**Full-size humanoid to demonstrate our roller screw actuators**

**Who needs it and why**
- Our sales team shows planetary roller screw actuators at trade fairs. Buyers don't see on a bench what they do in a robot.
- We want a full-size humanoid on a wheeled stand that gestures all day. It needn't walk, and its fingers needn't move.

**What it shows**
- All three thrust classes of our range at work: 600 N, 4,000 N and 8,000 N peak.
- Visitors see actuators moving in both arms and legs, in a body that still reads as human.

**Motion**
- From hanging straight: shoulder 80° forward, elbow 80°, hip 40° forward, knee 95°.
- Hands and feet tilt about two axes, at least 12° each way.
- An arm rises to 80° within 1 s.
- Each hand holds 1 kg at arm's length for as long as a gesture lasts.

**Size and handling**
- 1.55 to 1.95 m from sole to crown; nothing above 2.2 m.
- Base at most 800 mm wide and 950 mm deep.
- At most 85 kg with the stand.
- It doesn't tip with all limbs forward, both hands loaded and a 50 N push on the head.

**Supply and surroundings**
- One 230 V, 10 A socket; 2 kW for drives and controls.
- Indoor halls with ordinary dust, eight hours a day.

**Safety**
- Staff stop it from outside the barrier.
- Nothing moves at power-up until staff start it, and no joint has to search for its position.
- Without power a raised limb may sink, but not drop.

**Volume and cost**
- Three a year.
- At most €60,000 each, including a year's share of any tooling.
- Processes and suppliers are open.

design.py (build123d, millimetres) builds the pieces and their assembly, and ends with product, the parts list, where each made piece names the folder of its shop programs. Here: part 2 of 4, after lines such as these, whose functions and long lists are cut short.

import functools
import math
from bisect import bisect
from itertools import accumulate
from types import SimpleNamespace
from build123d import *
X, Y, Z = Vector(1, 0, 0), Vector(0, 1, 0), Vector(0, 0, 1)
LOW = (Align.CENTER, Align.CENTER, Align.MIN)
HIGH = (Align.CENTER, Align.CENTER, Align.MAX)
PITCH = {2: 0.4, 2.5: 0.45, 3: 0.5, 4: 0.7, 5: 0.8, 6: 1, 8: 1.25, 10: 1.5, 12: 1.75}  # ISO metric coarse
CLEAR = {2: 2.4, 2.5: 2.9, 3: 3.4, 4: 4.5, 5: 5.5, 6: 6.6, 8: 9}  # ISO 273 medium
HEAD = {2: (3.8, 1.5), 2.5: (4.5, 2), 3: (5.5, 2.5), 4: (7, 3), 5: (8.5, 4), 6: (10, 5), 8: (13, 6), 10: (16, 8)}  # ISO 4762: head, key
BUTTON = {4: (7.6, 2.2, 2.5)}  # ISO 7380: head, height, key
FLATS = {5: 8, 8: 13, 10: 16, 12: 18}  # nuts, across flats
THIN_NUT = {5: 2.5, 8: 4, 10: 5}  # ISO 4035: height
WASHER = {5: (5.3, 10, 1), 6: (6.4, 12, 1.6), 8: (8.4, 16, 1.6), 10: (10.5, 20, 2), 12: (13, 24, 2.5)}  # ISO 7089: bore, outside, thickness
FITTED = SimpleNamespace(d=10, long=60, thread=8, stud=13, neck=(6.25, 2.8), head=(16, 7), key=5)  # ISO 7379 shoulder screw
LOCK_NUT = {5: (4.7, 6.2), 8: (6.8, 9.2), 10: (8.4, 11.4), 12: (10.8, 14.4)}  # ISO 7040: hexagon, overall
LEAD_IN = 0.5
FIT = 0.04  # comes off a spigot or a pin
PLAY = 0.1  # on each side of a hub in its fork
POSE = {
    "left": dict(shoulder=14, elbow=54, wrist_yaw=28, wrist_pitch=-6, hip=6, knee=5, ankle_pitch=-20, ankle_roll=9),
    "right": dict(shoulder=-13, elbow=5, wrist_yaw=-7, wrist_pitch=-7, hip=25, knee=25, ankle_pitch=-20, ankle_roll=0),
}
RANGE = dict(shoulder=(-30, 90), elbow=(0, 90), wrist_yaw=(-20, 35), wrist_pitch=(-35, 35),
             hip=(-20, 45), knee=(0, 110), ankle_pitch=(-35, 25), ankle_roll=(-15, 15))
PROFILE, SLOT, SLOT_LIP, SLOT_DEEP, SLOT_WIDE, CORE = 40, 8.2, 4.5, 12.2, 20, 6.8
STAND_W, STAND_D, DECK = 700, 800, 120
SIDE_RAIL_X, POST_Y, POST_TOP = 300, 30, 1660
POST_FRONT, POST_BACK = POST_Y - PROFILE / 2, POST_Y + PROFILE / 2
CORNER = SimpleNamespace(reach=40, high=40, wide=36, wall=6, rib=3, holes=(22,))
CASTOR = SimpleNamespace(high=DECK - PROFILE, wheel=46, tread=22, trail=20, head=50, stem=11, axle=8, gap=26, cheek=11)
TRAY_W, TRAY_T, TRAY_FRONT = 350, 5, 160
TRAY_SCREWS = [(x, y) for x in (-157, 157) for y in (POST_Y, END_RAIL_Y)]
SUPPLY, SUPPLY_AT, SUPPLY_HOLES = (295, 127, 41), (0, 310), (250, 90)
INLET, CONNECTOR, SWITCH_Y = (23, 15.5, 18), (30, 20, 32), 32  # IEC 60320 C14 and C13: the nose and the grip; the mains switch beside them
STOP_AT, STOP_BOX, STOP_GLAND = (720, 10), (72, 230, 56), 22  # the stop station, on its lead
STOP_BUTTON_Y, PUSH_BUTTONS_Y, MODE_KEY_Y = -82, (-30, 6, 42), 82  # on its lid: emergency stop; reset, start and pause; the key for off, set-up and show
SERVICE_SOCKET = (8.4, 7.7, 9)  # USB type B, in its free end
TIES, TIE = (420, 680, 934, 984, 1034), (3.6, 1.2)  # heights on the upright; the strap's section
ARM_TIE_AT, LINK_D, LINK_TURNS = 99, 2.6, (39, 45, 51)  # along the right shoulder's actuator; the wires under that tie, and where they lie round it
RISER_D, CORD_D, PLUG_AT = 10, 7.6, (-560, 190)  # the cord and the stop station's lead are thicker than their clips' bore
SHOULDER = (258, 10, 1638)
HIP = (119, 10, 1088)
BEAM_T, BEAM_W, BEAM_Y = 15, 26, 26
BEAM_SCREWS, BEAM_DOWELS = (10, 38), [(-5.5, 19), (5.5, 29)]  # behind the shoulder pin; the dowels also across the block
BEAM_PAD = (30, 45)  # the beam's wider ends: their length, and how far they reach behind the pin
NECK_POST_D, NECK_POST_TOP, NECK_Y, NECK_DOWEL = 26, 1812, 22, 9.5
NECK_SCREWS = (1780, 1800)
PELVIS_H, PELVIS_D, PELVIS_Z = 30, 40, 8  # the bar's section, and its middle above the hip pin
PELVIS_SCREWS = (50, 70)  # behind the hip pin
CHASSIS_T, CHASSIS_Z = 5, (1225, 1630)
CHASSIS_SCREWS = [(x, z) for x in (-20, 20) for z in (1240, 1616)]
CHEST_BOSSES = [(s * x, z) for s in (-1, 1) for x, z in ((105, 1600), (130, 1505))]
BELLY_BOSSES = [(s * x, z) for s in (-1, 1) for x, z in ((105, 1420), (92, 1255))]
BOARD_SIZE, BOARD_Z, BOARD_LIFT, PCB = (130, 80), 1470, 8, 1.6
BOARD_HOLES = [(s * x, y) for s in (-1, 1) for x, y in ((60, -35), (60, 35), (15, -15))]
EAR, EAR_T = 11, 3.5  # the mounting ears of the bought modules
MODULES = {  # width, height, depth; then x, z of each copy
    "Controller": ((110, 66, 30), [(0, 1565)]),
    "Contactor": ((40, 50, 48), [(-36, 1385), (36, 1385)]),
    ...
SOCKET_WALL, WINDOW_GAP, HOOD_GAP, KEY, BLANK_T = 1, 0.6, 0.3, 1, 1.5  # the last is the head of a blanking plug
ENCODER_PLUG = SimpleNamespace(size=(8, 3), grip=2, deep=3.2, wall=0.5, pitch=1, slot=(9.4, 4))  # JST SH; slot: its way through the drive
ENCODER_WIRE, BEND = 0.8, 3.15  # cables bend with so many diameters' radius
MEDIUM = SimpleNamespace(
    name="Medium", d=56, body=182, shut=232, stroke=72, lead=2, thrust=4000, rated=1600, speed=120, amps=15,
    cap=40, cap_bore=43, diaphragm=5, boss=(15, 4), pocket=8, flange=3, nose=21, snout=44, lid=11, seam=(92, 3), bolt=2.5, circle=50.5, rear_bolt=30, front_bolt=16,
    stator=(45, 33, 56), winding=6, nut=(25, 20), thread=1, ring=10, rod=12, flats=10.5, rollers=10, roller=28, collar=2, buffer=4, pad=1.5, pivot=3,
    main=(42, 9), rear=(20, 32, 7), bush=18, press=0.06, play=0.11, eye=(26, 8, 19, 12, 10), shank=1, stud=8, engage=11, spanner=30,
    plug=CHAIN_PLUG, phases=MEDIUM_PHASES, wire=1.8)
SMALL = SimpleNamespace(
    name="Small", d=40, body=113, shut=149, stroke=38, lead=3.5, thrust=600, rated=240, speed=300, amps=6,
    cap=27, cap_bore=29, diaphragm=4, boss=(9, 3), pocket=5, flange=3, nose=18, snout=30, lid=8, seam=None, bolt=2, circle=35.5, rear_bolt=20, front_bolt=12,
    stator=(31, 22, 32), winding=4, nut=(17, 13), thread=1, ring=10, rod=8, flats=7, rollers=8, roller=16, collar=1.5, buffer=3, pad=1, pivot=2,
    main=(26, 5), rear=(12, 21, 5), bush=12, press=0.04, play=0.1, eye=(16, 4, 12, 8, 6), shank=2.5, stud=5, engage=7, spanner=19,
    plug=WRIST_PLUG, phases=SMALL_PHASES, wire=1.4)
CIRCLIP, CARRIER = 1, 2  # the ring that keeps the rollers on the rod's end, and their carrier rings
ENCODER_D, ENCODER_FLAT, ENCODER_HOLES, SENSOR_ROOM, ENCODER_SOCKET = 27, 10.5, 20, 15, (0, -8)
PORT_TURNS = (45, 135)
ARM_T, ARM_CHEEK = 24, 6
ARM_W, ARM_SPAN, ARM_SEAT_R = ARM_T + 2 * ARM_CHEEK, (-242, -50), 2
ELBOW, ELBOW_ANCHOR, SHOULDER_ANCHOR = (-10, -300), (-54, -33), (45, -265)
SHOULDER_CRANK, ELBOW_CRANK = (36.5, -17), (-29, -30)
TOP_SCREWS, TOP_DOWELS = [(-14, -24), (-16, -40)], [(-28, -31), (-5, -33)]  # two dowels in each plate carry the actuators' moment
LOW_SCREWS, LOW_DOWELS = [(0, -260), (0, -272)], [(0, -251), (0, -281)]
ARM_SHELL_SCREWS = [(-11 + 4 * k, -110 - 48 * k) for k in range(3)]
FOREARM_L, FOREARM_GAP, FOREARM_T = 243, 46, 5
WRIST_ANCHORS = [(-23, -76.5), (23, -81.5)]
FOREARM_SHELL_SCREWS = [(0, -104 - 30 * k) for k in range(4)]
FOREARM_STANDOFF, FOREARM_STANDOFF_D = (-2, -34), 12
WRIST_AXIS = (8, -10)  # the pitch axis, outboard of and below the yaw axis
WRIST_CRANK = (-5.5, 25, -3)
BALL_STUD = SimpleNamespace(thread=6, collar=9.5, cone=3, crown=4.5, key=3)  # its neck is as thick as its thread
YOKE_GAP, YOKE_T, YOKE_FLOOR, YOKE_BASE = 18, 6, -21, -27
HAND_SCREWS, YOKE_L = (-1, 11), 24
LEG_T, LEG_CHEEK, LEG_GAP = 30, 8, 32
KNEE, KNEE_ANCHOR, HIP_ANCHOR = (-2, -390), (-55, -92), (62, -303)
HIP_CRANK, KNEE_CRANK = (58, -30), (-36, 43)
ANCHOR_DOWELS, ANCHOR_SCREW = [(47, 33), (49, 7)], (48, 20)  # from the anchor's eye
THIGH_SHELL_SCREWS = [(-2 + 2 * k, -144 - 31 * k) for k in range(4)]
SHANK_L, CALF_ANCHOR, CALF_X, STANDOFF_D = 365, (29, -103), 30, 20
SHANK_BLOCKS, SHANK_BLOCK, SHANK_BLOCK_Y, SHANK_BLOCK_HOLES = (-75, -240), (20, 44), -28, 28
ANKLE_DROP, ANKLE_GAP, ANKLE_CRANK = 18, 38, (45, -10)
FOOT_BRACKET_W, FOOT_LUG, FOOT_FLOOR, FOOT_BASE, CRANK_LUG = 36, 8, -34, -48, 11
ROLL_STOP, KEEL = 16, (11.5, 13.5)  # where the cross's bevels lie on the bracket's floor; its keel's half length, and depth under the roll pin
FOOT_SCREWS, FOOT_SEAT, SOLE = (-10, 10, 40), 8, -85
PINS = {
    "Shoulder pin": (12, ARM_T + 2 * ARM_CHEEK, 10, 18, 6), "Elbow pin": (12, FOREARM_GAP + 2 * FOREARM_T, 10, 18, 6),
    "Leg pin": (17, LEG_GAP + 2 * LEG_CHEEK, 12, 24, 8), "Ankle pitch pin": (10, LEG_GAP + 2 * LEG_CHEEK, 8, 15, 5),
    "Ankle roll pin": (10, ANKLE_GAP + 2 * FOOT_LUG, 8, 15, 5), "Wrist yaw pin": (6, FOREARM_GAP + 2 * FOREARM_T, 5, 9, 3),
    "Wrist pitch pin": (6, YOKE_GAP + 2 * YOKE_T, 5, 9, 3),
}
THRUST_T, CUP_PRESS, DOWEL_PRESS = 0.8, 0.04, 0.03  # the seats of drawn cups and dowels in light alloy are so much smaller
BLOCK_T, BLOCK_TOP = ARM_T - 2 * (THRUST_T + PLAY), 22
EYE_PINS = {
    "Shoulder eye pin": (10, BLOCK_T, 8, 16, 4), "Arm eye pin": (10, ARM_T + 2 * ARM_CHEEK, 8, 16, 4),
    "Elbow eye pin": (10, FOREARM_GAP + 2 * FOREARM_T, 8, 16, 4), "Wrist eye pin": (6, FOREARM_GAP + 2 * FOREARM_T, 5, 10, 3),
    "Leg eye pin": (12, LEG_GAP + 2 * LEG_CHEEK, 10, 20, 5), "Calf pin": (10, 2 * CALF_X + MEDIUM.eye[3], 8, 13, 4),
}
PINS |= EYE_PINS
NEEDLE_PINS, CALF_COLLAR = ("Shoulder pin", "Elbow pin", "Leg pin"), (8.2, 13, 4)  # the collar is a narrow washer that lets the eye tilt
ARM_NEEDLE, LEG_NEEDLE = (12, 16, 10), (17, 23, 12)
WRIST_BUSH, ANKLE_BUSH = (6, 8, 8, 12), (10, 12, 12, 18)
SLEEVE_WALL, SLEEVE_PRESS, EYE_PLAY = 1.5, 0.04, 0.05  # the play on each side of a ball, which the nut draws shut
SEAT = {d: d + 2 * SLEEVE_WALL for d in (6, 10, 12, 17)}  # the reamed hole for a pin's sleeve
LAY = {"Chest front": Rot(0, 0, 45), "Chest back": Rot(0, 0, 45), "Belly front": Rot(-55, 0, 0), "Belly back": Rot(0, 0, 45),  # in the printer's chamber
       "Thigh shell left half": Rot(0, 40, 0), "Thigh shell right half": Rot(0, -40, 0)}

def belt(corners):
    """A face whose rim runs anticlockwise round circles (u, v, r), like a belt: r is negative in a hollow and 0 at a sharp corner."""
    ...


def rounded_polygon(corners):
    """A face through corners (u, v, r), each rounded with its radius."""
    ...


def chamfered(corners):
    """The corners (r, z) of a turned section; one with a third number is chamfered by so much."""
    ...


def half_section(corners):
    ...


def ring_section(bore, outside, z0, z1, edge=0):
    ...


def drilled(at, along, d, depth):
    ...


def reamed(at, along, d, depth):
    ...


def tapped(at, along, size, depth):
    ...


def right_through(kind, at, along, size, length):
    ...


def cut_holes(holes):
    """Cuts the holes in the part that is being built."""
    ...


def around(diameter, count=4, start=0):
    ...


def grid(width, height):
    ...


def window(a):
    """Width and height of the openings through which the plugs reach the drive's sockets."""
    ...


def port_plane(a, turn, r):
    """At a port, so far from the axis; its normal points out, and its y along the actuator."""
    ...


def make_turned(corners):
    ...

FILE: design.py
def make_roller_set(a):
    start, end = a.rod_start + CIRCLIP, a.rod_start + a.roller
    with BuildPart() as rollers:
        for z in (start, end - CARRIER):
            revolve(half_section(ring_section(a.rod, a.nut[1] - 0.1, z, z + CARRIER)), Axis.Z)
        with Locations((0, 0, start + CARRIER)), PolarLocations((a.rod + a.nut[1]) / 4, a.rollers):
            Cylinder((a.nut[1] - a.rod) / 4 - 0.1, end - start - 2 * CARRIER, align=LOW)
    return rollers.part


def make_inner_ring(bore, outside, width):
    return make_turned(ring_section(bore, bore + 0.32 * (outside - bore), 0, width))


def make_outer_ring(bore, outside, width):
    """With the balls and shields, which fill the room down to the inner ring."""
    r, race, shield = outside / 2, outside / 2 - 0.16 * (outside - bore), bore / 2 + 0.16 * (outside - bore) + 0.05
    return make_turned([(shield, 0.4), (race, 0.4), (race, 0), (r, 0, 0.3), (r, width, 0.3), (race, width), (race, width - 0.4), (shield, width - 0.4)])


def plug_nose(plug):
    """A groove along its top keys it."""
    with BuildSketch(mode=Mode.PRIVATE) as nose:
        SlotOverall(*plug.nose)
        with Locations((0, plug.nose[1] / 2)):
            Rectangle(KEY, KEY, mode=Mode.SUBTRACT)
    return nose.sketch


def lead_nose(plug):
    """A groove beside its middle keys it."""
    wide, high = (size - 2 * plug.wall for size in plug.size)
    with BuildSketch(mode=Mode.PRIVATE) as nose:
        Rectangle(wide, high)
        with Locations((wide / 4, high / 2)):
            Rectangle(KEY, KEY, mode=Mode.SUBTRACT)
    return nose.sketch


def make_lead_plug(plug):
    """The socket's mouth is the origin."""
    nose = lead_nose(plug)
    with BuildPart() as piece:
        with BuildSketch():
            RectangleRounded(*plug.size, plug.size[1] / 5)
        extrude(amount=plug.grip)
        extrude(nose, amount=-plug.deep)
    return piece.part


def lead_sockets(a):
    """The plugs of the phases and the encoder, each with its socket's mouth. That looks along the drive's rear face, at where the leads come through."""
    return [(plug, Plane((0, y - s * (BEND * wire + 0.3 + plug.grip), a.driver - plug.size[1] / 2), x_dir=s * X, z_dir=s * Y))
            for plug, y, wire, s in ((a.phases, a.leads_y, a.wire, 1), (ENCODER_PLUG, ENCODER_SOCKET[1], ENCODER_WIRE, -1))]


def make_servo_drive(a):
    r, (wide, high), nose = a.cap_bore / 2, a.plug.nose, plug_nose(a.plug)
    transistors = [(s * x, y) for turn in (32, -28, -52) for x, y in around(1.44 * r, 1, turn) for s in (-1, 1)]
    sockets = [(plug, mouth, lead_nose(plug)) for plug, mouth in lead_sockets(a)]
    with BuildPart() as drive:
        with BuildSketch(Plane.XY.offset(a.driver)):
            Circle(r - 0.3)
            with Locations(*around(ENCODER_HOLES, 2)):
                Circle(1.1, mode=Mode.SUBTRACT)
            with Locations((0, a.leads_y - 2 * a.wire)):  # the phases are laid into this notch
                Rectangle(2 * a.phases.pitch + a.wire + 0.8, r, align=(Align.CENTER, Align.MIN), mode=Mode.SUBTRACT)
            with Locations(ENCODER_SOCKET):  # the encoder's lead runs straight on through this slot
                RectangleRounded(*ENCODER_PLUG.slot, 0.8, mode=Mode.SUBTRACT)
        extrude(amount=PCB)
        with Locations((0, 0, a.driver)), Locations(*transistors):
            Box(r / 5, r / 5, 1.5, align=HIGH)
        with Locations((0, 0, a.driver + PCB)):
            Box(r / 3, r / 3, 1.2, align=LOW)  # processor
            with Locations((-0.5 * r, -0.48 * r)):  # the relay that shorts the phases
                Box(0.28 * r, 0.42 * r, min(r / 3, 6), align=LOW)
        for plug, mouth, hollow in sockets:
            with Locations(mouth):
                Box(*plug.size, plug.deep + plug.wall, align=HIGH)
            extrude(mouth * hollow, amount=-plug.deep, mode=Mode.SUBTRACT)
        for turn in PORT_TURNS:
            with Locations(port_plane(a, turn, a.socket)):
                Box(wide + 2 * SOCKET_WALL, high + 2 * SOCKET_WALL, a.plug.deep + SOCKET_WALL, align=HIGH)
            extrude(port_plane(a, turn, a.socket) * nose, amount=-a.plug.deep, mode=Mode.SUBTRACT)
    return drive.part


def plug_reach(a):
    """From a socket's mouth to its plug's hood."""
    return a.d / 2 + HOOD_GAP - a.socket


def make_chain_plug(a):
    """The socket's mouth is the origin. The cable may leave the hood at either end."""
    nose, reach = plug_nose(a.plug), plug_reach(a)
    with BuildPart() as plug:
        with Locations((0, 0, reach)):
            Box(*a.plug.hood, align=LOW)
        fillet(plug.edges().filter_by(Axis.Y).group_by(Axis.Z)[-1], a.plug.hood[2] / 3)
        extrude(Pos(0, 0, reach) * nose, amount=-reach - a.plug.deep)
    return plug.part


def make_blanking_plug(a):
    """It shuts the spare socket at the end of a chain."""
    nose, reach = plug_nose(a.plug), plug_reach(a)
    with BuildPart() as plug:
        with BuildSketch(Plane.XY.offset(reach)):
            SlotOverall(*(size + 1.5 for size in window(a)))
        extrude(amount=BLANK_T)
        extrude(Pos(0, 0, reach) * nose, amount=-reach - a.plug.deep)
    return plug.part


def make_strain_gauge(a):
    with BuildPart() as gauge:
        with BuildSketch():
            Circle(a.stud / 2 + 2)
            for turn in (0, 90):
                Rectangle(a.cap_bore - 6, a.pocket / 2, rotation=turn)
            Circle(a.stud / 2 + 0.6, mode=Mode.SUBTRACT)
        extrude(amount=0.3)
    return gauge.part


def make_rod_end(a, ring=0):
    """The ball's centre is the origin, its bore lies along x and the stud points along +z."""
    outside, width, ball = a.eye[0], ring or a.eye[1], a.eye[2]
    with BuildPart() as eye:
        with Locations(Plane.YZ):
            Cylinder(outside / 2, width)
        chamfer(eye.edges().filter_by(GeomType.CIRCLE), width / 10)
        with Locations((0, 0, ball / 2)):
            Cylinder(a.stud / 2, a.neck + a.engage - ball / 2, align=LOW)
        Sphere(ball / 2 + 0.05, rotation=(0, 90, 0), mode=Mode.SUBTRACT)
    return eye.part


def make_rod_end_ball(a):
    """Its bore lies along z."""
    ball, width, bore = a.eye[2:]
    with BuildPart() as piece:
        Sphere(ball / 2)
        Box(ball, ball, width, mode=Mode.INTERSECT)
        Cylinder(bore / 2, width, mode=Mode.SUBTRACT)
    return piece.part


def make_ball_stud():
    """The ball's centre is the origin; its neck widens to a collar that is screwed against the yoke."""
    b, ball, face = BALL_STUD, SMALL.eye[2], YOKE_D / 2 - WRIST_CRANK[1]
    r, tip = b.thread / 2, face - YOKE_T + 0.2
    with BuildPart() as stud:
        Sphere(ball / 2)
        split(bisect_by=Plane.XY.offset(b.crown), keep=Keep.BOTTOM)
        revolve(half_section([(0, 0), (r, 0), (r, face + b.cone), (b.collar / 2, face + 0.3), (b.collar / 2, face), (r, face), (r, tip, LEAD_IN), (0, tip)]), Axis.Z)
        with BuildSketch(Plane.XY.offset(b.crown)):
            RegularPolygon(b.key / 2, 6, major_radius=False)
        extrude(amount=-b.key, mode=Mode.SUBTRACT)
    return stud.part


# ---------------------------------------------------------------- frames: drawn in (y, z) of their link, and extruded across it


def through(spots, thickness, kind, size):
    """Holes through a plate from its top face."""
    return [right_through(kind, (*spot, thickness), -Z, size, thickness) for spot in spots]


def frame(outline, thickness, holes):
    return SimpleNamespace(outline=outline, thickness=thickness, holes=holes)


def make_frame(sizes):
    with BuildPart() as piece:
        extrude(belt(sizes.outline), amount=sizes.thickness, dir=Z)
        cut_holes(sizes.holes)
    return piece.part


def plate(outline, thickness, pins=(), screws=(), threads=()):
    """A flat piece; pins, screws and threads are lists of (spots, size)."""
    holes = [hole for spots, d in pins for hole in through(spots, thickness, reamed, d)]
    holes += [hole for spots, size in screws for hole in through(spots, thickness, drilled, CLEAR[size])]
    return frame(outline, thickness, holes + [hole for spots, size in threads for hole in through(spots, thickness, tapped, size)])


O = (0, 0)
SHOULDER_BLOCK = plate([(*O, 11), (19, -7.5, -6.5), (*SHOULDER_CRANK, 10.5), (BEAM_PAD[1] - 2, BLOCK_TOP - 2, 2), (-5, BLOCK_TOP - 2, 2)], BLOCK_T,
                       pins=[([O], ARM_NEEDLE[1] - CUP_PRESS), ([SHOULDER_CRANK], MEDIUM.eye[4])])
SHOULDER_BLOCK_HOLES = [tapped((y, BLOCK_TOP, BLOCK_T / 2), -Y, 6, 11.5) for y in BEAM_SCREWS]
SHOULDER_BLOCK_HOLES += [reamed((y, BLOCK_TOP, BLOCK_T / 2 + x), -Y, 5, 9) for x, y in BEAM_DOWELS]
SHOULDER_SLOT, SHOULDER_FORK = (20, -2), MEDIUM.eye[3] + 2 * PLAY  # the fork for the rod end lies behind and below this corner; its width
SHOULDER_CHEEK = plate([(*O, 12), (*ELBOW_ANCHOR, 11), (*TOP_SCREWS[1], 7), (*TOP_DOWELS[1], 7)], ARM_CHEEK,
                       pins=[([O], SEAT[12]), ([ELBOW_ANCHOR], SEAT[10]), (TOP_DOWELS, 5)], screws=[(TOP_SCREWS, 5)])
ARM_ANCHOR = plate([(*SHOULDER_ANCHOR, 11), (*LOW_DOWELS[0], 6), (*LOW_DOWELS[1], 6)], ARM_CHEEK,
                   pins=[([SHOULDER_ANCHOR], SEAT[10]), (LOW_DOWELS, 5)], screws=[(LOW_SCREWS, 5)])
# The bone fills the room that the two actuators leave as they swing: 17 deep at its neck, 25 above the anchor plates.
ARM_BONE = plate([(*TOP_SCREWS[0], 7), (*TOP_DOWELS[0], 7), (-32.5, -56, -9), (-21.5, -226, -9), (*ELBOW, 13), (0, -278, 8), (3.5, -246, 9), (3.5, -77, -9), (*TOP_DOWELS[1], 7)],
                 ARM_W, threads=[(ARM_SHELL_SCREWS, 4)])
ARM_BONE.holes += [right_through(kind, (*spot, ARM_W - ARM_CHEEK), -Z, size, ARM_T) for spots, kind, size in
                   (([ELBOW], reamed, ARM_NEEDLE[1] - CUP_PRESS), (TOP_DOWELS + LOW_DOWELS, reamed, 5 - DOWEL_PRESS), (TOP_SCREWS + LOW_SCREWS, tapped, 5)) for spot in spots]
FOREARM_PLATE = plate([(*O, 14), (*ELBOW_CRANK, 11), (-36, -58, -12), (*WRIST_ANCHORS[0], 8), (-17.5, -98, -10), (0, -FOREARM_L, 7.5), (17.5, -103, -10), (*WRIST_ANCHORS[1], 8)],
                      FOREARM_T, pins=[([O], SEAT[12]), ([ELBOW_CRANK], SEAT[10]), (WRIST_ANCHORS, SEAT[6]), ([(0, -FOREARM_L)], 6)],
                      screws=[([FOREARM_STANDOFF], 4)], threads=[(FOREARM_SHELL_SCREWS, 3)])

HIP_SCREWS = [(y, PELVIS_Z) for y in PELVIS_SCREWS]
HIP_CHEEK = plate([(*O, 19), (28, -24, -12), (*HIP_CRANK, 13), (74, PELVIS_Z - 9, 6), (74, PELVIS_Z + 9, 6), (4, PELVIS_Z + 3, 12)], LEG_CHEEK,
                  pins=[([O], SEAT[17]), ([HIP_CRANK], SEAT[12]), (HIP_SCREWS, FITTED.d)])
HIP_BLOCK = plate([(sum(PELVIS_SCREWS) / 2 + s * (PELVIS_D / 2 - 3), PELVIS_Z + t * (PELVIS_H / 2 - 3), 3) for s, t in ((-1, -1), (1, -1), (1, 1), (-1, 1))],
                  LEG_GAP, pins=[(HIP_SCREWS, FITTED.d)])
LEG_ANCHOR = plate([(*O, 13), (*ANCHOR_DOWELS[1], 9), (*ANCHOR_DOWELS[0], 9)], LEG_CHEEK, pins=[([O], SEAT[12]), (ANCHOR_DOWELS, 8)], screws=[([ANCHOR_SCREW], 6)])
THIGH_SCREWS, THIGH_DOWELS = ([(y + s * u, z + s * v) for (y, z), s in ((KNEE_ANCHOR, 1), (HIP_ANCHOR, -1)) for u, v in spots] for spots in ([ANCHOR_SCREW], ANCHOR_DOWELS))
THIGH_BONE = plate([(*O, 18), (*THIGH_DOWELS[0], 11), (-9.5, -302, -12), (*KNEE, 18), (*THIGH_DOWELS[2], 10), (16, -92, -12)],
                   LEG_T, pins=[([O, KNEE], LEG_NEEDLE[1] - CUP_PRESS), (THIGH_DOWELS, 8 - DOWEL_PRESS)], threads=[(THIGH_SCREWS, 6), (THIGH_SHELL_SCREWS, 4)])
SHANK_SCREWS = [(SHANK_BLOCK_Y, z + s * SHANK_BLOCK_HOLES / 2) for z in SHANK_BLOCKS for s in (-1, 1)]
SHANK_PLATE = plate([(*O, 19), (*KNEE_CRANK, 13), (-20, -265, 18), (0, -SHANK_L, 14), (14.5, -310, -14), (12, -132, -14), (*CALF_ANCHOR, 11)], LEG_CHEEK,
                    pins=[([O], SEAT[17]), ([KNEE_CRANK], SEAT[12]), ([CALF_ANCHOR], SEAT[10]), ([(0, -SHANK_L)], 10)], screws=[(SHANK_SCREWS, 6)])
SHANK_SPACER = plate([(s * (SHANK_BLOCK[0] / 2 - 2), t * (SHANK_BLOCK[1] / 2 - 2), 2) for s, t in ((-1, -1), (1, -1), (1, 1), (-1, 1))], LEG_GAP,
                     threads=[([(0, s * SHANK_BLOCK_HOLES / 2) for s in (-1, 1)], 6)])
SHANK_SPACER.holes.append(right_through(drilled, (SHANK_BLOCK[0] / 2, 0, LEG_GAP / 2), -X, CLEAR[4], SHANK_BLOCK[0]))

ANKLE_W, ANKLE_D = LEG_GAP - 2 * (1 + PLAY), ANKLE_GAP - 2 * (1 + PLAY)
ANKLE_CROSS = plate([(2 - ANKLE_D / 2, -ANKLE_DROP - 7, 2), *((s * (KEEL[0] - 2), 2 - ANKLE_DROP - KEEL[1], 2) for s in (-1, 1)), (ANKLE_D / 2 - 2, -ANKLE_DROP - 7, 2),
                     (ANKLE_D / 2 - 6, 4, 6), (6 - ANKLE_D / 2, 4, 6)], ANKLE_W, pins=[([O], ANKLE_BUSH[1])])
ROLL_BEVELS = [Pos(0, -ANKLE_DROP, ANKLE_W / 2) * Rot(s * ROLL_STOP, 0, 0) * Pos(0, FOOT_FLOOR + ANKLE_DROP, 0) for s in (-1, 1)]  # the floor, rolled to each side
ANKLE_CROSS.holes.append(right_through(reamed, (ANKLE_D / 2, -ANKLE_DROP, ANKLE_W / 2), -X, ANKLE_BUSH[1], ANKLE_D))
LUG, LUG_TOP = ANKLE_GAP / 2, -ANKLE_DROP + 10
FOOT_BRACKET = plate([(2 - LUG - FOOT_LUG, FOOT_BASE + 2, 2), (ANKLE_CRANK[0] + 7, FOOT_BASE + 2, 2), (*ANKLE_CRANK, CRANK_LUG), (LUG + 2, LUG_TOP - 2, 2),
                      (LUG - 7, FOOT_FLOOR + 7, -7), (7 - LUG, FOOT_FLOOR + 7, -7), (-LUG - 2, LUG_TOP - 2, 2), (2 - LUG - FOOT_LUG, LUG_TOP - 2, 2)],
                     FOOT_BRACKET_W, pins=[([ANKLE_CRANK], SEAT[10])])
FOOT_BRACKET.holes += [reamed((-LUG - FOOT_LUG, -ANKLE_DROP, FOOT_BRACKET_W / 2), X, 10, 2 * (LUG + FOOT_LUG)), tapped((LUG + FOOT_LUG, -ANKLE_DROP, FOOT_BRACKET_W / 2), X, 8, 13),
                       *(tapped((y, FOOT_BASE, FOOT_BRACKET_W / 2), Y, 6, FOOT_FLOOR - FOOT_BASE + 3) for y in FOOT_SCREWS)]

# The wrist's pieces are drawn in (x, z), and extruded from back to front.
WRIST_W, WRIST_D = FOREARM_GAP - 2 * (1 + PLAY), YOKE_GAP - 2 * (1 + PLAY)
WRIST_CROSS = plate([(1 - WRIST_W / 2, -5, 1), (WRIST_AXIS[0] - 11, -10.5, -4.5), (*WRIST_AXIS, 6.4), (WRIST_AXIS[0] + 11, -10.5, -4.5), (WRIST_W / 2 - 1, -5, 1),
                     (WRIST_W / 2 - 1, 5, 1), (1 - WRIST_W / 2, 5, 1)], WRIST_D, pins=[([WRIST_AXIS], WRIST_BUSH[1])])
WRIST_CROSS.holes.append(right_through(reamed, (WRIST_W / 2, 0, WRIST_D / 2), -X, WRIST_BUSH[1], WRIST_W))
YOKE_X, YOKE_D = sum(HAND_SCREWS) / 2, YOKE_GAP + 2 * YOKE_T
WRIST_YOKE = plate([(YOKE_X - YOKE_L / 2 + 1, YOKE_BASE + 1, 1), (YOKE_X + YOKE_L / 2 - 1, YOKE_BASE + 1, 1), (*WRIST_AXIS, 7), (WRIST_CRANK[0], WRIST_CRANK[2], 5.5),
                    (YOKE_X - YOKE_L / 2 - 6, YOKE_FLOOR + 1, -6)], YOKE_D, pins=[([WRIST_AXIS], 6)], threads=[([WRIST_CRANK[::2]], BALL_STUD.thread)])
YOKE_HOLES = [right_through(drilled, (x, YOKE_FLOOR, YOKE_D / 2), -Y, CLEAR[4], YOKE_FLOOR - YOKE_BASE) for x in HAND_SCREWS]

# The trunk's and the stand's flat pieces.
BEAM_END = SHOULDER[0] + BLOCK_T / 2
PAD_X, PAD_Y = BEAM_END - BEAM_PAD[0], SHOULDER[1] + BEAM_PAD[1] - BEAM_Y
BEAM_HALF = [(BEAM_END - 2, 2 - BEAM_W / 2, 2), (BEAM_END - 2, PAD_Y - 2, 2), (PAD_X + 2, PAD_Y - 2, 2), (PAD_X - 9, BEAM_W / 2 + 7, -7)]
SHOULDER_BEAM = plate(BEAM_HALF + [(-x, y, r) for x, y, r in BEAM_HALF[::-1]], BEAM_T,
                      screws=[([(s * SHOULDER[0], SHOULDER[1] + y - BEAM_Y) for s in (-1, 1) for y in BEAM_SCREWS], 6), ([(s * PROFILE / 2, POST_Y - BEAM_Y) for s in (-1, 1)], 8)],
                      pins=[([(NECK_DOWEL, NECK_Y - BEAM_Y)], 3 - DOWEL_PRESS),
                            ([(s * SHOULDER[0] + x, SHOULDER[1] + y - BEAM_Y) for s in (-1, 1) for x, y in BEAM_DOWELS], 5 - DOWEL_PRESS)])
SHOULDER_BEAM.holes += through([(0, NECK_Y - BEAM_Y)], BEAM_T, drilled, CLEAR[6])
PELVIS_END = HIP[0] - LEG_GAP / 2 - LEG_CHEEK
PELVIS = plate([(s * (PELVIS_END - 1), t * (PELVIS_D / 2 - 1), 1) for s, t in ((-1, -1), (1, -1), (1, 1), (-1, 1))], PELVIS_H,
               threads=[([(s * PROFILE / 2, CORNER.holes[0] - PELVIS_D / 2) for s in (-1, 1)], 8)])
FITTED_SEAT = FITTED.long - LEG_GAP - 2 * LEG_CHEEK + 1  # the shoulders carry the hip's moment, and don't bottom

PELVIS.holes += [kind((s * PELVIS_END, y - sum(PELVIS_SCREWS) / 2, PELVIS_H / 2), -s * X, size, depth) for s in (-1, 1) for y in PELVIS_SCREWS
                 for kind, size, depth in ((reamed, FITTED.d, FITTED_SEAT), (tapped, FITTED.thread, FITTED_SEAT + FITTED.stud + 1))]
MODULE_SCREWS = [(x + s * (w + EAR) / 2, z) if w > h else (x, z + s * (h + EAR) / 2) for (w, h, _), spots in MODULES.values() for x, z in spots for s in (-1, 1)]
BOARD_SCREWS = [(x, BOARD_Z + z) for x, z in BOARD_HOLES]
CHASSIS = plate([(-92, CHASSIS_Z[0] + 14, 14), (92, CHASSIS_Z[0] + 14, 14), (130, 1505, 12), (105, CHASSIS_Z[1] - 14, 14), (-105, CHASSIS_Z[1] - 14, 14), (-130, 1505, 12)], CHASSIS_T,
                screws=[(CHASSIS_SCREWS, 8), (CHEST_BOSSES + BELLY_BOSSES, 4)], threads=[(MODULE_SCREWS, 4), (BOARD_SCREWS, 3)])
SUPPLY_SCREWS = [(SUPPLY_AT[0] + x, SUPPLY_AT[1] + y) for x, y in grid(*SUPPLY_HOLES)]
TRAY = plate([(4 - TRAY_W / 2, POST_FRONT + 4, 4), (32 - TRAY_W / 2, POST_FRONT + 4, 4), (46 - TRAY_W / 2, TRAY_FRONT - 10, -10), (TRAY_W / 2 - 46, TRAY_FRONT - 10, -10),
              (TRAY_W / 2 - 32, POST_FRONT + 4, 4), (TRAY_W / 2 - 4, POST_FRONT + 4, 4), (TRAY_W / 2 - 4, STAND_D / 2 - 4, 4), (4 - TRAY_W / 2, STAND_D / 2 - 4, 4)], TRAY_T,
             screws=[(TRAY_SCREWS, 8), (SUPPLY_SCREWS, 4)])


def make_shoulder_block():
    with BuildPart() as block:
        add(make_frame(SHOULDER_BLOCK))
        with Locations((*SHOULDER_SLOT, BLOCK_T / 2)):
            Box(40, 40, SHOULDER_FORK, align=(Align.MIN, Align.MAX, Align.CENTER), mode=Mode.SUBTRACT)
        cut_holes(SHOULDER_BLOCK_HOLES)
    return block.part


def make_arm_bone():
    with BuildPart() as bone:
        add(make_frame(ARM_BONE))
        with BuildSketch(Plane.YZ):  # seats of the cheeks
            for z, beyond in zip(ARM_SPAN, (Align.MAX, Align.MIN)):
                with Locations((z, 0), (z, ARM_W)):
                    RectangleRounded(100, 2 * ARM_CHEEK, ARM_SEAT_R, align=(beyond, Align.CENTER))
        extrude(amount=50, both=True, mode=Mode.SUBTRACT)
    return bone.part


def make_ankle_cross():
    with BuildPart() as cross:
        add(make_frame(ANKLE_CROSS))
        with Locations(*ROLL_BEVELS):
            Box(60, 10, 60, align=(Align.CENTER, Align.MAX, Align.CENTER), mode=Mode.SUBTRACT)
    return cross.part


def make_wrist_yoke():
    with BuildPart() as yoke:
        add(make_frame(WRIST_YOKE))
        with Locations((0, YOKE_FLOOR, YOKE_D / 2)):
            Box(60, 40, YOKE_GAP, align=(Align.CENTER, Align.MIN, Align.CENTER), mode=Mode.SUBTRACT)
        cut_holes(YOKE_HOLES)
    return yoke.part


def washer_of(name):
    """The piece under a pin's nut, and its thickness."""
    thread = PINS[name][2]
    return ("Calf collar", CALF_COLLAR[2]) if name == "Calf pin" else (f"Washer M{thread}", WASHER[thread][2])


def pin_section(name):
    """The origin lies under the head, and the shank points down."""
    d, grip, thread, head, key = PINS[name]
    r, shoulder, groove = d / 2 - 0.015, 0.5 - grip, 1.5 * PITCH[thread]
    tip = -grip - washer_of(name)[1] - (THIN_NUT[thread] if name in EYE_PINS else LOCK_NUT[thread][1]) - 1.2 * PITCH[thread]
    root = thread / 2 - 0.7 * PITCH[thread]
    return [(0, tip), (thread / 2, tip, 0.7 * PITCH[thread]), (thread / 2, shoulder - groove), (root, shoulder - groove), (root, shoulder), (r, shoulder, 0.2),
            (r, 0), (head / 2, 0), (head / 2, key, LEAD_IN), (0, key)]


def key_socket(key):
    """A hexagon whose corners are rounded against cracks in the quench."""
    return belt([(x, y, 0.6) for x, y in around((key + 0.2 - 1.2) / math.cos(math.radians(30)), 6)])


def make_pin(name):
    key = PINS[name][4]
    with BuildPart() as pin:
        revolve(half_section(pin_section(name)), Axis.Z)
        with BuildSketch(Plane.XY.offset(key)):
            add(key_socket(key))
        extrude(amount=-0.6 * key, mode=Mode.SUBTRACT)
    return pin.part


def sleeve_section(bore, spigot, flange, length, lead_in):
    """The cheek's inner face is z = 0, and the spigot points down."""
    r = (SEAT[bore] + SLEEVE_PRESS) / 2
    return [(bore / 2, -spigot, 0.2), (r, -spigot, 0.3), (r, 0), (flange / 2, 0), (flange / 2, length, lead_in), (bore / 2, length, 0.2)]


def collar_section():
    return ring_section(*CALF_COLLAR[:2], 0, CALF_COLLAR[2], 0.2)


def standoff_section():
    """Its pilots reach through the shank plates, and the calf's eyes are clamped against their ends."""
    bore, pilot, r, end = MEDIUM.eye[4] / 2, (SEAT[10] - FIT) / 2, STANDOFF_D / 2, LEG_GAP + LEG_CHEEK
    return [(bore, -LEG_CHEEK, 0.2), (pilot, -LEG_CHEEK, 0.3), (pilot, 0), (r, 0, LEAD_IN), (r, LEG_GAP, LEAD_IN), (pilot, LEG_GAP), (pilot, end, 0.3), (bore, end, 0.2)]


FOREARM_STANDOFF_HOLES = [tapped((0, 0, z), along, 4, 9) for z, along in ((0, Z), (FOREARM_GAP, -Z))]


def forearm_standoff_section():
    return [(0, 0), (FOREARM_STANDOFF_D / 2, 0, LEAD_IN), (FOREARM_STANDOFF_D / 2, FOREARM_GAP, LEAD_IN), (0, FOREARM_GAP)]


def make_forearm_standoff():
    with BuildPart() as standoff:
        revolve(half_section(forearm_standoff_section()), Axis.Z)
        cut_holes(FOREARM_STANDOFF_HOLES)
    return standoff.part


NECK_POST_L = NECK_POST_TOP - POST_TOP - BEAM_T
NECK_POST_HOLES = [tapped((0, NECK_POST_D / 2, z - POST_TOP - BEAM_T), -Y, 4, 10) for z in NECK_SCREWS]
NECK_POST_HOLES += [tapped((0, 0, 0), Z, 6, 12), drilled((NECK_DOWEL, 0, 0), Z, 3.1, 7)]


def neck_post_section():
    return [(0, 0), (NECK_POST_D / 2, 0, LEAD_IN), (NECK_POST_D / 2, NECK_POST_L, 1), (0, NECK_POST_L)]


def make_neck_post():
    with BuildPart() as post:
        revolve(half_section(neck_post_section()), Axis.Z)
        cut_holes(NECK_POST_HOLES)
    return post.part


def make_distribution_board():
    with BuildPart() as board:
        with BuildSketch():
            Rectangle(*BOARD_SIZE)
            with Locations(*BOARD_HOLES):
                Circle(1.6, mode=Mode.SUBTRACT)
        extrude(amount=PCB)
    return board.part


# ---------------------------------------------------------------- stand

RAILS = {  # cells across, length
    "End rail": (1, STAND_W), "Side rail": (1, STAND_D - 2 * PROFILE), "Middle rail": (1, 2 * SIDE_RAIL_X - PROFILE),
    "Spine rail": (2, POST_FRONT + STAND_D / 2 - PROFILE), "Post": (2, POST_TOP - DECK),
}
POST_THREADS = [tapped((s * PROFILE / 2, 0, POST_TOP - DECK), -Z, 8, 22) for s in (-1, 1)]


def profile_outline(cells):
    """Slotted 40 x 40 or 80 x 40 profile: its rim, its core holes, and the void between two cells."""
    half = PROFILE / 2
    cores = [PROFILE * (k - (cells - 1) / 2) for k in range(cells)]
    side = [(-SLOT / 2, 0), (-SLOT / 2, SLOT_LIP), (-SLOT_WIDE / 2, SLOT_LIP), (-SLOT_WIDE / 2, SLOT_LIP + 2.5), (-4.8, SLOT_DEEP)]
    slot = side + [(-u, v) for u, v in side[::-1]]
    rim = []
    for turn, reach, offsets in ((0, half, cores), (90, half * cells, [0]), (180, half, cores), (270, half * cells, [0])):
        edge = half * (cells + 1) - reach
        points = [(1 - edge, -reach), *((c + u, v - reach) for c in offsets for u, v in slot), (edge - 1, -reach)]
        rim += [tuple(round(c, 3) for c in tuple(Vector(p).rotate(Axis.Z, turn))[:2]) for p in points]
    voids = [[(x + u, y + v) for u, v in ((-2.5, -2.5), (2.5, -2.5), (2.5, 2.5), (-2.5, 2.5))] for x, y in grid(cells * PROFILE - 9.4, PROFILE - 9.4)]
    if cells == 2:
        voids.append([(-7.5, -17), (7.5, -17), (7.5, -11), (13, -5), (13, 5), (7.5, 11), (7.5, 17), (-7.5, 17), (-7.5, 11), (-13, 5), (-13, -5), (-7.5, -11)])
    return rim, cores, voids


def make_rail(cells, length, holes=()):
    rim, cores, voids = profile_outline(cells)
    with BuildPart() as rail:
        with BuildSketch():
            Polygon(*rim, align=None)
            for void in voids:
                Polygon(*void, align=None, mode=Mode.SUBTRACT)
            with Locations(*[(x, 0) for x in cores]):
                Circle(CORE / 2, mode=Mode.SUBTRACT)
        extrude(amount=length)
        cut_holes(holes)
    return rail.part


def make_bracket(b):
    """Die-cast corner bracket: its legs lie along x and z."""
    with BuildPart() as bracket:
        with BuildSketch(Plane.XZ):
            Polygon((0, 0), (b.reach, 0), (b.reach, b.wall), (b.wall, b.high), (0, b.high), align=None)
        extrude(amount=b.wide / 2, both=True)
        with Locations((b.wall, 0, b.wall)):
            Box(b.reach, b.wide - 2 * b.rib, b.high, align=(Align.MIN, Align.CENTER, Align.MIN), mode=Mode.SUBTRACT)
        cut_holes([drilled(u * h, v, CLEAR[8], b.wall) for h in b.holes for u, v in ((X, Z), (Z, X))])
    return bracket.part


def make_slot_nut(size):
    """For an 8 mm slot along x; its shoulders lie on z = 0."""
    with BuildPart() as nut:
        with BuildSketch(Plane.YZ.offset(-8)):
            Polygon((-6.75, 0), (-6.75, -4), (-4.35, -6.4), (4.35, -6.4), (6.75, -4), (6.75, 0), (3.9, 0), (3.9, 1.2), (-3.9, 1.2), (-3.9, 0), align=None)
        extrude(amount=22)
        Cylinder(size / 2, 20, mode=Mode.SUBTRACT)
    return nut.part


def make_castor_head():
    return make_turned([(0, -16), (9, -16), (9, -13.2), (6, -13.2), (6, -6), (CASTOR.head / 2 - 4, -6), (CASTOR.head / 2 - 4, 0, 1), (4, 0), (4, CASTOR.stem, 0.8), (0, CASTOR.stem)])


CASTOR_AXLE = (CASTOR.trail, 0, CASTOR.wheel / 2 - CASTOR.high)


def make_castor_body():
    """The cast body of a levelling castor: the wheel trails towards +x, the pad and its hand wheel lie on the other side."""
    wide = CASTOR.gap + 2 * CASTOR.cheek
    with BuildPart() as body:
        extrude(Plane.XZ * belt([(-30, -56, 8), (*CASTOR_AXLE[::2], 11), (16, -14.1, 8), (-14, -16.1, 10)]), amount=wide / 2, both=True)
        fillet(body.faces().filter_by(Axis.Y).edges(), 3.5)
        with Locations((-8, 0, -27)):
            Box(60, CASTOR.gap, 60, align=(Align.MIN, Align.CENTER, Align.MAX), mode=Mode.SUBTRACT)
        with Locations((-20, 0, -36)):  # the window of the hand wheel
            Box(22, wide, 16, mode=Mode.SUBTRACT)
            Cylinder(11, 10)
            Cylinder(5, 34)
        with Locations((-22, 0, -62)):
            Cylinder(13, 7, align=HIGH)
        with Locations((0, 0, -6)):
            Cylinder(6.1, 7.1, align=HIGH, mode=Mode.SUBTRACT)
        with Locations((0, 0, -13.1)):
            Cylinder(9.2, 3.2, align=HIGH, mode=Mode.SUBTRACT)
        with Locations(Plane(CASTOR_AXLE, z_dir=Y)):
            Cylinder(CASTOR.axle / 2, wide)
    return body.part


def make_castor_wheel():
    with BuildPart() as wheel:
        Cylinder(CASTOR.wheel / 2, CASTOR.tread)
        fillet(wheel.edges().filter_by(GeomType.CIRCLE), 4)
        Cylinder(CASTOR.axle, CASTOR.gap - 0.2)
        Cylinder(CASTOR.axle / 2 + 0.05, CASTOR.gap, mode=Mode.SUBTRACT)
    return wheel.part


def inlet_outline():
    wide, high = INLET[0] / 2, INLET[1] / 2
    return rounded_polygon([(-wide, -high, 1), (wide, -high, 1), (wide, high - 4, 0), (wide - 4, high, 0), (4 - wide, high, 0), (-wide, high - 4, 0)])


INLET_PLANE = Plane((-SUPPLY[0] / 2, 0, SUPPLY[2] / 2), x_dir=-Y, z_dir=-X)


def make_cord_connector():
    with BuildPart() as connector:
        with BuildSketch():
            RectangleRounded(*CONNECTOR[:2], 3)
        with BuildSketch(Plane.XY.offset(CONNECTOR[2])):
            RectangleRounded(14, 12, 5)
        loft()
        extrude(inlet_outline(), amount=INLET[2], dir=-Z)
    return connector.part


def make_power_supply():
    length, width, height = SUPPLY
    with BuildPart() as supply:
        Box(length, width, height, align=LOW)
        chamfer(supply.edges().filter_by(Axis.X), 1)
        with Locations((0, 0, height)), GridLocations(1, 50, 1, 2):  # beads in the lid
            Box(length - 30, 14, 0.8, align=HIGH, mode=Mode.SUBTRACT)
        extrude(INLET_PLANE * inlet_outline(), amount=INLET[2], dir=X, mode=Mode.SUBTRACT)
        with Locations(INLET_PLANE.location * Pos(-SWITCH_Y, 0)):  # the mains switch
            Box(15, 21, 4, align=LOW)
        cut_holes([drilled((x, y, 0), Z, 4, 6) for x, y in grid(*SUPPLY_HOLES)])
    return supply.part


def make_module(width, height, depth):
    """A bought module with two ears, on the ends of its longer side."""
    way = X if width > height else Y
    reach = (max(width, height) + EAR) / 2
    with BuildPart() as module:
        Box(width, height, depth, align=LOW)
        chamfer(module.edges().group_by(Axis.Z)[-1], 2)
        with Locations(way * reach, way * -reach):
            Box(EAR, EAR, EAR_T, align=LOW)
            Cylinder(CLEAR[4] / 2, EAR_T, align=LOW, mode=Mode.SUBTRACT)
        with Locations((0, 0, depth)):  # its row of terminals
            Box(width - 12, 9, 6, align=LOW)
    return module.part


def make_stop_station():
    width, height, depth = STOP_BOX
    with BuildPart() as station:
        Box(width, height, depth, align=LOW)
        fillet(station.edges().filter_by(Axis.Z), 6)
        with Locations((0, STOP_BUTTON_Y, depth)):
            Cylinder(14, 14, align=LOW)
        with Locations(*[(0, y, depth) for y in (*PUSH_BUTTONS_Y, MODE_KEY_Y)]):  # 22 mm controls in their bezels
            Cylinder(14.5, 5, align=LOW)
            Cylinder(11, 7, align=LOW)
        with Locations((0, MODE_KEY_Y, depth)):  # the key
            Box(20, 3, 28, align=LOW)
        with Locations(Plane((0, -height / 2, depth / 2), x_dir=X, z_dir=-Y)):  # the service socket
            Cylinder(13, 3, align=LOW)
            Box(*SERVICE_SOCKET[:2], 2 * SERVICE_SOCKET[2] - 6, mode=Mode.SUBTRACT)
        with Locations(Plane((0, height / 2, depth / 3), z_dir=Y)):  # cable gland
            Cylinder(9, STOP_GLAND, align=LOW)
    return station.part


def make_stop_button():
    return make_turned([(0, 0), (20, 0), (20, 10, 3), (0, 11)])


def tie_loop(grow):
    """Round the upright, the supply cable on its right and the stop button's lead on its left."""
    (x, y), riser, lead = (PROFILE - 0.5, PROFILE / 2 - 0.5), RISER_D / 2 + 0.2, CORD_D / 2 + 0.2
    return belt([(u, v, r + grow) for u, v, r in ((-x, -y, 0.5), (x, -y, 0.5), (PROFILE + lead, 0, lead), (x, y, 0.5), (-x, y, 0.5), (-PROFILE - riser, 0, riser))])


LINK_SPOTS = [around(MEDIUM.d + LINK_D + 0.4, start=turn)[0] for turn in LINK_TURNS]


def arm_tie_loop(grow):
    """Round an actuator and the wires that lie along it."""
    return belt([(0, 0, MEDIUM.d / 2 + grow), *((*spot, LINK_D / 2 + 0.2 + grow) for spot in LINK_SPOTS)])


def make_tie(loop, head):
    wide, thick = TIE
    with BuildPart() as tie:
        extrude(loop(thick).cut(loop(0)), amount=wide / 2, both=True)
        with Locations((0, head, 0)):
            Box(6, 4.4, 6)
    return tie.part


def make_plug():
    """The cord leaves along +x."""
    with BuildPart() as plug:
        with BuildSketch(Plane.YZ):
            RectangleRounded(36, 26, 8)
        with BuildSketch(Plane.YZ.offset(44)):
            Circle(7)
        loft()
        with Locations((0, -6.3, -4), (0, 6.3, -4), (0, 0, 6)):
            Box(18, 1.5, 6.3, align=(Align.MAX, Align.CENTER, Align.CENTER))
    return plug.part


# ---------------------------------------------------------------- standard parts


@functools.cache
def make_screw(size, length):
    """ISO 4762."""
    head, key = HEAD[size]
    with BuildPart() as screw:
        revolve(half_section([(0, -length), (size / 2, -length, min(0.6 * PITCH[size], 0.6)), (size / 2, 0), (head / 2, 0), (head / 2, size, size / 10), (0, size)]), Axis.Z)
        with BuildSketch(Plane.XY.offset(size)):
            RegularPolygon(key / 2, 6, major_radius=False)
        extrude(amount=-0.55 * size, mode=Mode.SUBTRACT)
    return screw.part


@functools.cache
def make_button_screw(size, length):
    """ISO 7380."""
    head, high, key = BUTTON[size]
    with BuildPart() as screw:
        with BuildSketch(Plane.XZ):
            with BuildLine():
                rim = Polyline(chamfered([(0.2 * head, high), (0, high), (0, -length), (size / 2, -length, min(0.6 * PITCH[size], 0.6)), (size / 2, 0), (head / 2, 0), (head / 2, 0.15 * high)]))
                RadiusArc(rim @ 1, rim @ 0, -0.5 * head)
            make_face()
        revolve(axis=Axis.Z)
        with BuildSketch(Plane.XY.offset(high)):
            RegularPolygon(key / 2, 6, major_radius=False)
        extrude(amount=-0.55 * high, mode=Mode.SUBTRACT)
    return screw.part


@functools.cache
def make_nut(size, height, overall=0):
    """ISO 4035, or ISO 7040 with its collar."""
    with BuildPart() as nut:
        with BuildSketch():
            RegularPolygon(FLATS[size] / 2, 6, major_radius=False)
        extrude(amount=height)
        if overall:
            Cylinder(0.47 * FLATS[size], overall, align=LOW)
        Cylinder(size / 2, 40, mode=Mode.SUBTRACT)
    return nut.part


def make_ring(bore, outside, z0, z1, edge=0):
    return make_turned(ring_section(bore, outside, z0, z1, edge))


def make_washer(size):
    bore, outside, thick = WASHER[size]
    return make_ring(bore, outside, 0, thick)


def make_rod(d, length, edge):
    return make_turned([(0, 0), (d / 2, 0, edge), (d / 2, length, edge), (0, length)])


def make_flanged_bush(bore, outside, length, flange):
    """The flange stands on z = 0."""
    return make_turned([(bore / 2, 1 - length), (outside / 2, 1 - length, 0.3), (outside / 2, 0), (flange / 2, 0), (flange / 2, 1), (bore / 2, 1)])


def make_fitted_screw():
    f, (neck, groove), (head, high) = FITTED, FITTED.neck, FITTED.head
    r, stud, tip = f.d / 2 - 0.015, f.thread / 2, -f.long - f.stud
    with BuildPart() as screw:
        revolve(half_section([(0, tip), (stud, tip, 0.6), (stud, -f.long - groove), (neck / 2, -f.long - groove), (neck / 2, -f.long), (r, -f.long, 0.3),
                              (r, 0), (head / 2, 0), (head / 2, high, 0.6), (0, high)]), Axis.Z)
        with BuildSketch(Plane.XY.offset(high)):
            RegularPolygon(f.key / 2, 6, major_radius=False)
        extrude(amount=-0.6 * high, mode=Mode.SUBTRACT)
    return screw.part


P_CLIP_D = 7  # diameter of the cable, pipe or hose that it holds
P_CLIP_W = 12  # width of the steel band
P_CLIP_T = 0.8  # thickness of the band
P_CLIP_LINER = 1.5  # thickness of the rubber under the band
P_CLIP_BEND = 1.5  # inner radius of the upper leg's bend
P_CLIP_HOLE = 5.3  # screw hole
P_CLIP_HX = 12.0  # from the bundle's axis to the screw
P_CLIP_END = 18.0  # from the bundle's axis to the legs' end
P_CLIP_RUN = 4.36  # straight rubber on the lower leg
P_CLIP_ARC = 278  # how far the rubber goes round the loop
P_CLIP_WIDE = 14.4  # width over the rubber
RING_TERMINAL_HOLE = 5.3  # hole in the ring
RING_TERMINAL_B = 9.5  # ring's outer diameter
RING_TERMINAL_T = 0.8  # ring thickness
RING_TERMINAL_F = 7.3  # from the stud's axis to the sleeve
RING_TERMINAL_H = 10.5  # sleeve length
RING_TERMINAL_BARREL = 4.0  # barrel's outer diameter; its bore is BARREL - 2 T
RING_TERMINAL_BARRELL = 4.8  # barrel length
RING_TERMINAL_SLEEVE = 4.9  # sleeve diameter before crimping


def make_p_clip_band():
    r, b = P_CLIP_D / 2 + P_CLIP_LINER + P_CLIP_T / 2, P_CLIP_BEND + P_CLIP_T / 2  # to the middle of the band: the loop, the upper leg's bend
    zl, zu = r + P_CLIP_T / 2, 1.5 * P_CLIP_T + 0.2
    fall = math.asin((zl - zu - b) / (r + b))
    xb = (r + b) * math.cos(fall)
    deg = math.degrees(fall)
    with BuildPart() as band:
        with BuildLine(Plane.XZ) as path:
            Line((P_CLIP_END, P_CLIP_T / 2), (0, P_CLIP_T / 2))
            CenterArc((0, zl), r, -90, -270 - deg)
            CenterArc((xb, zu + b), b, 180 - deg, 90 + deg)
            Line((xb, zu), (P_CLIP_END, zu))
        with BuildSketch(Plane(origin=(P_CLIP_END, 0, P_CLIP_T / 2), x_dir=(0, 1, 0), z_dir=(-1, 0, 0))):
            Rectangle(P_CLIP_W, P_CLIP_T)
        sweep(path=path.line)
        with Locations((P_CLIP_HX, 0)):
            Cylinder(P_CLIP_HOLE / 2, 10, mode=Mode.SUBTRACT)
        fillet(band.edges().filter_by(Axis.Z).group_by(Axis.X)[-1], 0.4 * P_CLIP_W)  # the legs' rounded ends
    return band.part


def make_p_clip_liner():
    r = P_CLIP_D / 2 + P_CLIP_LINER  # the band's inside
    zl = r + P_CLIP_T
    with BuildPart() as liner:
        with BuildSketch(Plane.YZ) as channel:  # a channel that grips the band's edges
            with Locations((0, (P_CLIP_T + P_CLIP_LINER - 0.8) / 2)):
                Rectangle(P_CLIP_WIDE, P_CLIP_T + P_CLIP_LINER + 0.8)
            with Locations((0, P_CLIP_T / 2)):
                Rectangle(P_CLIP_W + 0.1, P_CLIP_T + 0.1, mode=Mode.SUBTRACT)
            with Locations((0, -0.5)):
                Rectangle(P_CLIP_W - 4, 1.2, mode=Mode.SUBTRACT)
        extrude(amount=P_CLIP_RUN)
        revolve(channel.sketch, axis=Axis((0, 0, zl), (0, 1, 0)), revolution_arc=P_CLIP_ARC)
        split(bisect_by=Plane.XY)  # the screw presses the lips flat on the face below
    return liner.part


def make_ring_terminal_terminal():
    with BuildPart() as terminal:
        with BuildSketch():
            Circle(RING_TERMINAL_B / 2)
            with Locations((RING_TERMINAL_F / 2 - 0.1, 0)):
                Rectangle(RING_TERMINAL_F - 0.2, 0.85 * RING_TERMINAL_BARREL)  # the neck, which runs into the barrel
            Circle(RING_TERMINAL_HOLE / 2, mode=Mode.SUBTRACT)
        extrude(amount=RING_TERMINAL_T)
        with BuildSketch(Plane.YZ.offset(RING_TERMINAL_F - 0.8)):
            with Locations((0, RING_TERMINAL_BARREL / 2)):
                Circle(RING_TERMINAL_BARREL / 2)
                Circle(RING_TERMINAL_BARREL / 2 - RING_TERMINAL_T, mode=Mode.SUBTRACT)
        extrude(amount=RING_TERMINAL_BARRELL)
    return terminal.part


def make_ring_terminal_sleeve():
    with BuildPart() as sleeve:
        with BuildSketch(Plane.YZ.offset(RING_TERMINAL_F)):
            with Locations((0, RING_TERMINAL_BARREL / 2)):
                Circle(RING_TERMINAL_SLEEVE / 2)
                Circle(RING_TERMINAL_BARREL / 2 + 0.03, mode=Mode.SUBTRACT)
        extrude(amount=RING_TERMINAL_H)
        fillet(sleeve.edges().filter_by(GeomType.CIRCLE).group_by(Axis.X)[-1].sort_by(SortBy.RADIUS)[-1], 0.2)
    return sleeve.part


def make_board_standoff(size, flats, length, stud):
    with BuildPart() as standoff:
        with BuildSketch():
            RegularPolygon(flats / 2, 6, major_radius=False)
        extrude(amount=length)
        Cylinder(size / 2, stud, align=HIGH)
        cut_holes([drilled((0, 0, length), -Z, size, 6)])
    return standoff.part


# ---------------------------------------------------------------- how it goes together

SIDE = Plane.YZ.location  # lays a frame piece into its link
places, pieces, bodies = {}, {}, {"stand": []}
joins, joints, stops, loops, couples, drives, tools, groups, cables = [], [], [], [], [], [], [], [], []
links, actuators = {}, {}
WORLD = Location()


def point(place, *at):
    return (place * Pos(*at)).position


def way(place, direction):
    return point(place, direction) - place.position


def numbers(vector):
    return [round(c, 4) for c in vector]


def facing(place, at, direction, x_dir=None):
    """The place at a point of a link whose z points in that direction."""
    return place * Plane(at, x_dir=x_dir, z_dir=direction).location


def put(piece, body, place, steps=None, origin=None, travel=0):
    """Places a copy; with steps, it comes in from the direction `origin`."""
    places.setdefault(piece, []).append(place * LAY[piece].inverse() if piece in LAY else place)
    copy = f"{piece}-{len(places[piece])}"
    bodies.setdefault(body, []).append(copy)
    if steps is not None:
        bring(steps, [copy], origin, travel)
    return copy


def bring(steps, copies, origin=None, travel=0):
    steps.append({"put": copies, **({"from": numbers(origin), "travel": travel} if origin is not None else {})})


def group(name, steps):
    groups.append({"group": name, "steps": steps})
    return ["@" + name]


def push(piece, body, place, steps, travel):
    """A copy that comes in against its own z."""
    return put(piece, body, place, steps, way(place, Z), travel)


def screws(size, length, body, seats, steps, low=False):
    name = f"{'Button screw' if low else 'Screw'} M{size}x{length}"
    pieces[name] = {"bought": f"{'ISO7380' if low else 'ISO4762'} M{size}x{length}", "finish": "blackened steel"}
    bring(steps, [put(name, body, seat) for seat in seats], way(seats[0], Z), length + 2)


def hinge(name, on, moves, at, axis, **more):
    joints.append({"name": name, "type": "hinge", "on": on, "moves": moves, "at": numbers(at), "axis": numbers(axis), **more})


def main_axis(side, kind, on, moves, place, axis):
    """Turns a link to its pose about an axis through its origin, and lists the joint."""
    angle, name = POSE[side][kind], f"{side} {kind.replace('_', ' ')}"
    hinge(name, on, moves, place.position, way(place, axis), range=[end - angle for end in RANGE[kind]])
    links[moves] = place * Location((0, 0, 0), tuple(axis), angle)
    return links[moves]


def pin(name, body, place, out, steps):
    """A pin through the origin of place, with its head on the side `out`, and its washer and nut."""
    (_, grip, thread, *_), (washer, thick) = PINS[name], washer_of(name)
    push(name, body, facing(place, out * (grip / 2), out), steps, grip + 22)
    push(washer, body, facing(place, out * (-grip / 2), -out), steps, 20)
    push(f"{'Thin' if name in EYE_PINS else 'Lock'} nut M{thread}", body, facing(place, out * (-grip / 2 - thick), -out), steps, 20)


def pair(piece, body, place, start, steps, travel, axis=X):
    """Two copies that come in from both sides, and stand `start` from the middle."""
    return [push(piece, body, facing(place, s * start * axis, s * axis), steps, travel) for s in (-1, 1)]


def cheek(piece, sizes, body, place, gap, s, sleeves):
    """One plate of a fork, built aside with its sleeves (name, spot) pressed in."""
    steps = []
    holder = put(piece, body, place * Pos(min(s * gap / 2, s * (gap / 2 + sizes.thickness)), 0, 0) * SIDE, steps)
    joins.extend([push(name, body, facing(place, (s * gap / 2, *spot), -s * X), steps, 12), holder, "press"] for name, spot in sleeves)
    return group(f"sleeved {holder}", steps)


def cheeks(piece, sizes, body, place, gap, steps, *sleeves):
    for s in (-1, 1):
        bring(steps, cheek(piece, sizes, body, place, gap, s, sleeves), way(place, s * X), 30)


def cheek_screws(size, length, body, place, spots, x, steps):
    for s in (-1, 1):
        screws(size, length, body, [facing(place, (s * x, *spot), s * X) for spot in spots], steps)


def bonded(stack, body, place, holder, steps, travel):
    """Pieces (name, length) that are bonded on top of each other and onto a face; gives the last."""
    for piece, length in stack:
        joins.append([push(piece, body, place, steps, travel), holder, "glue"])
        holder, place = joins[-1][0], place * Pos(0, 0, length)
    return holder
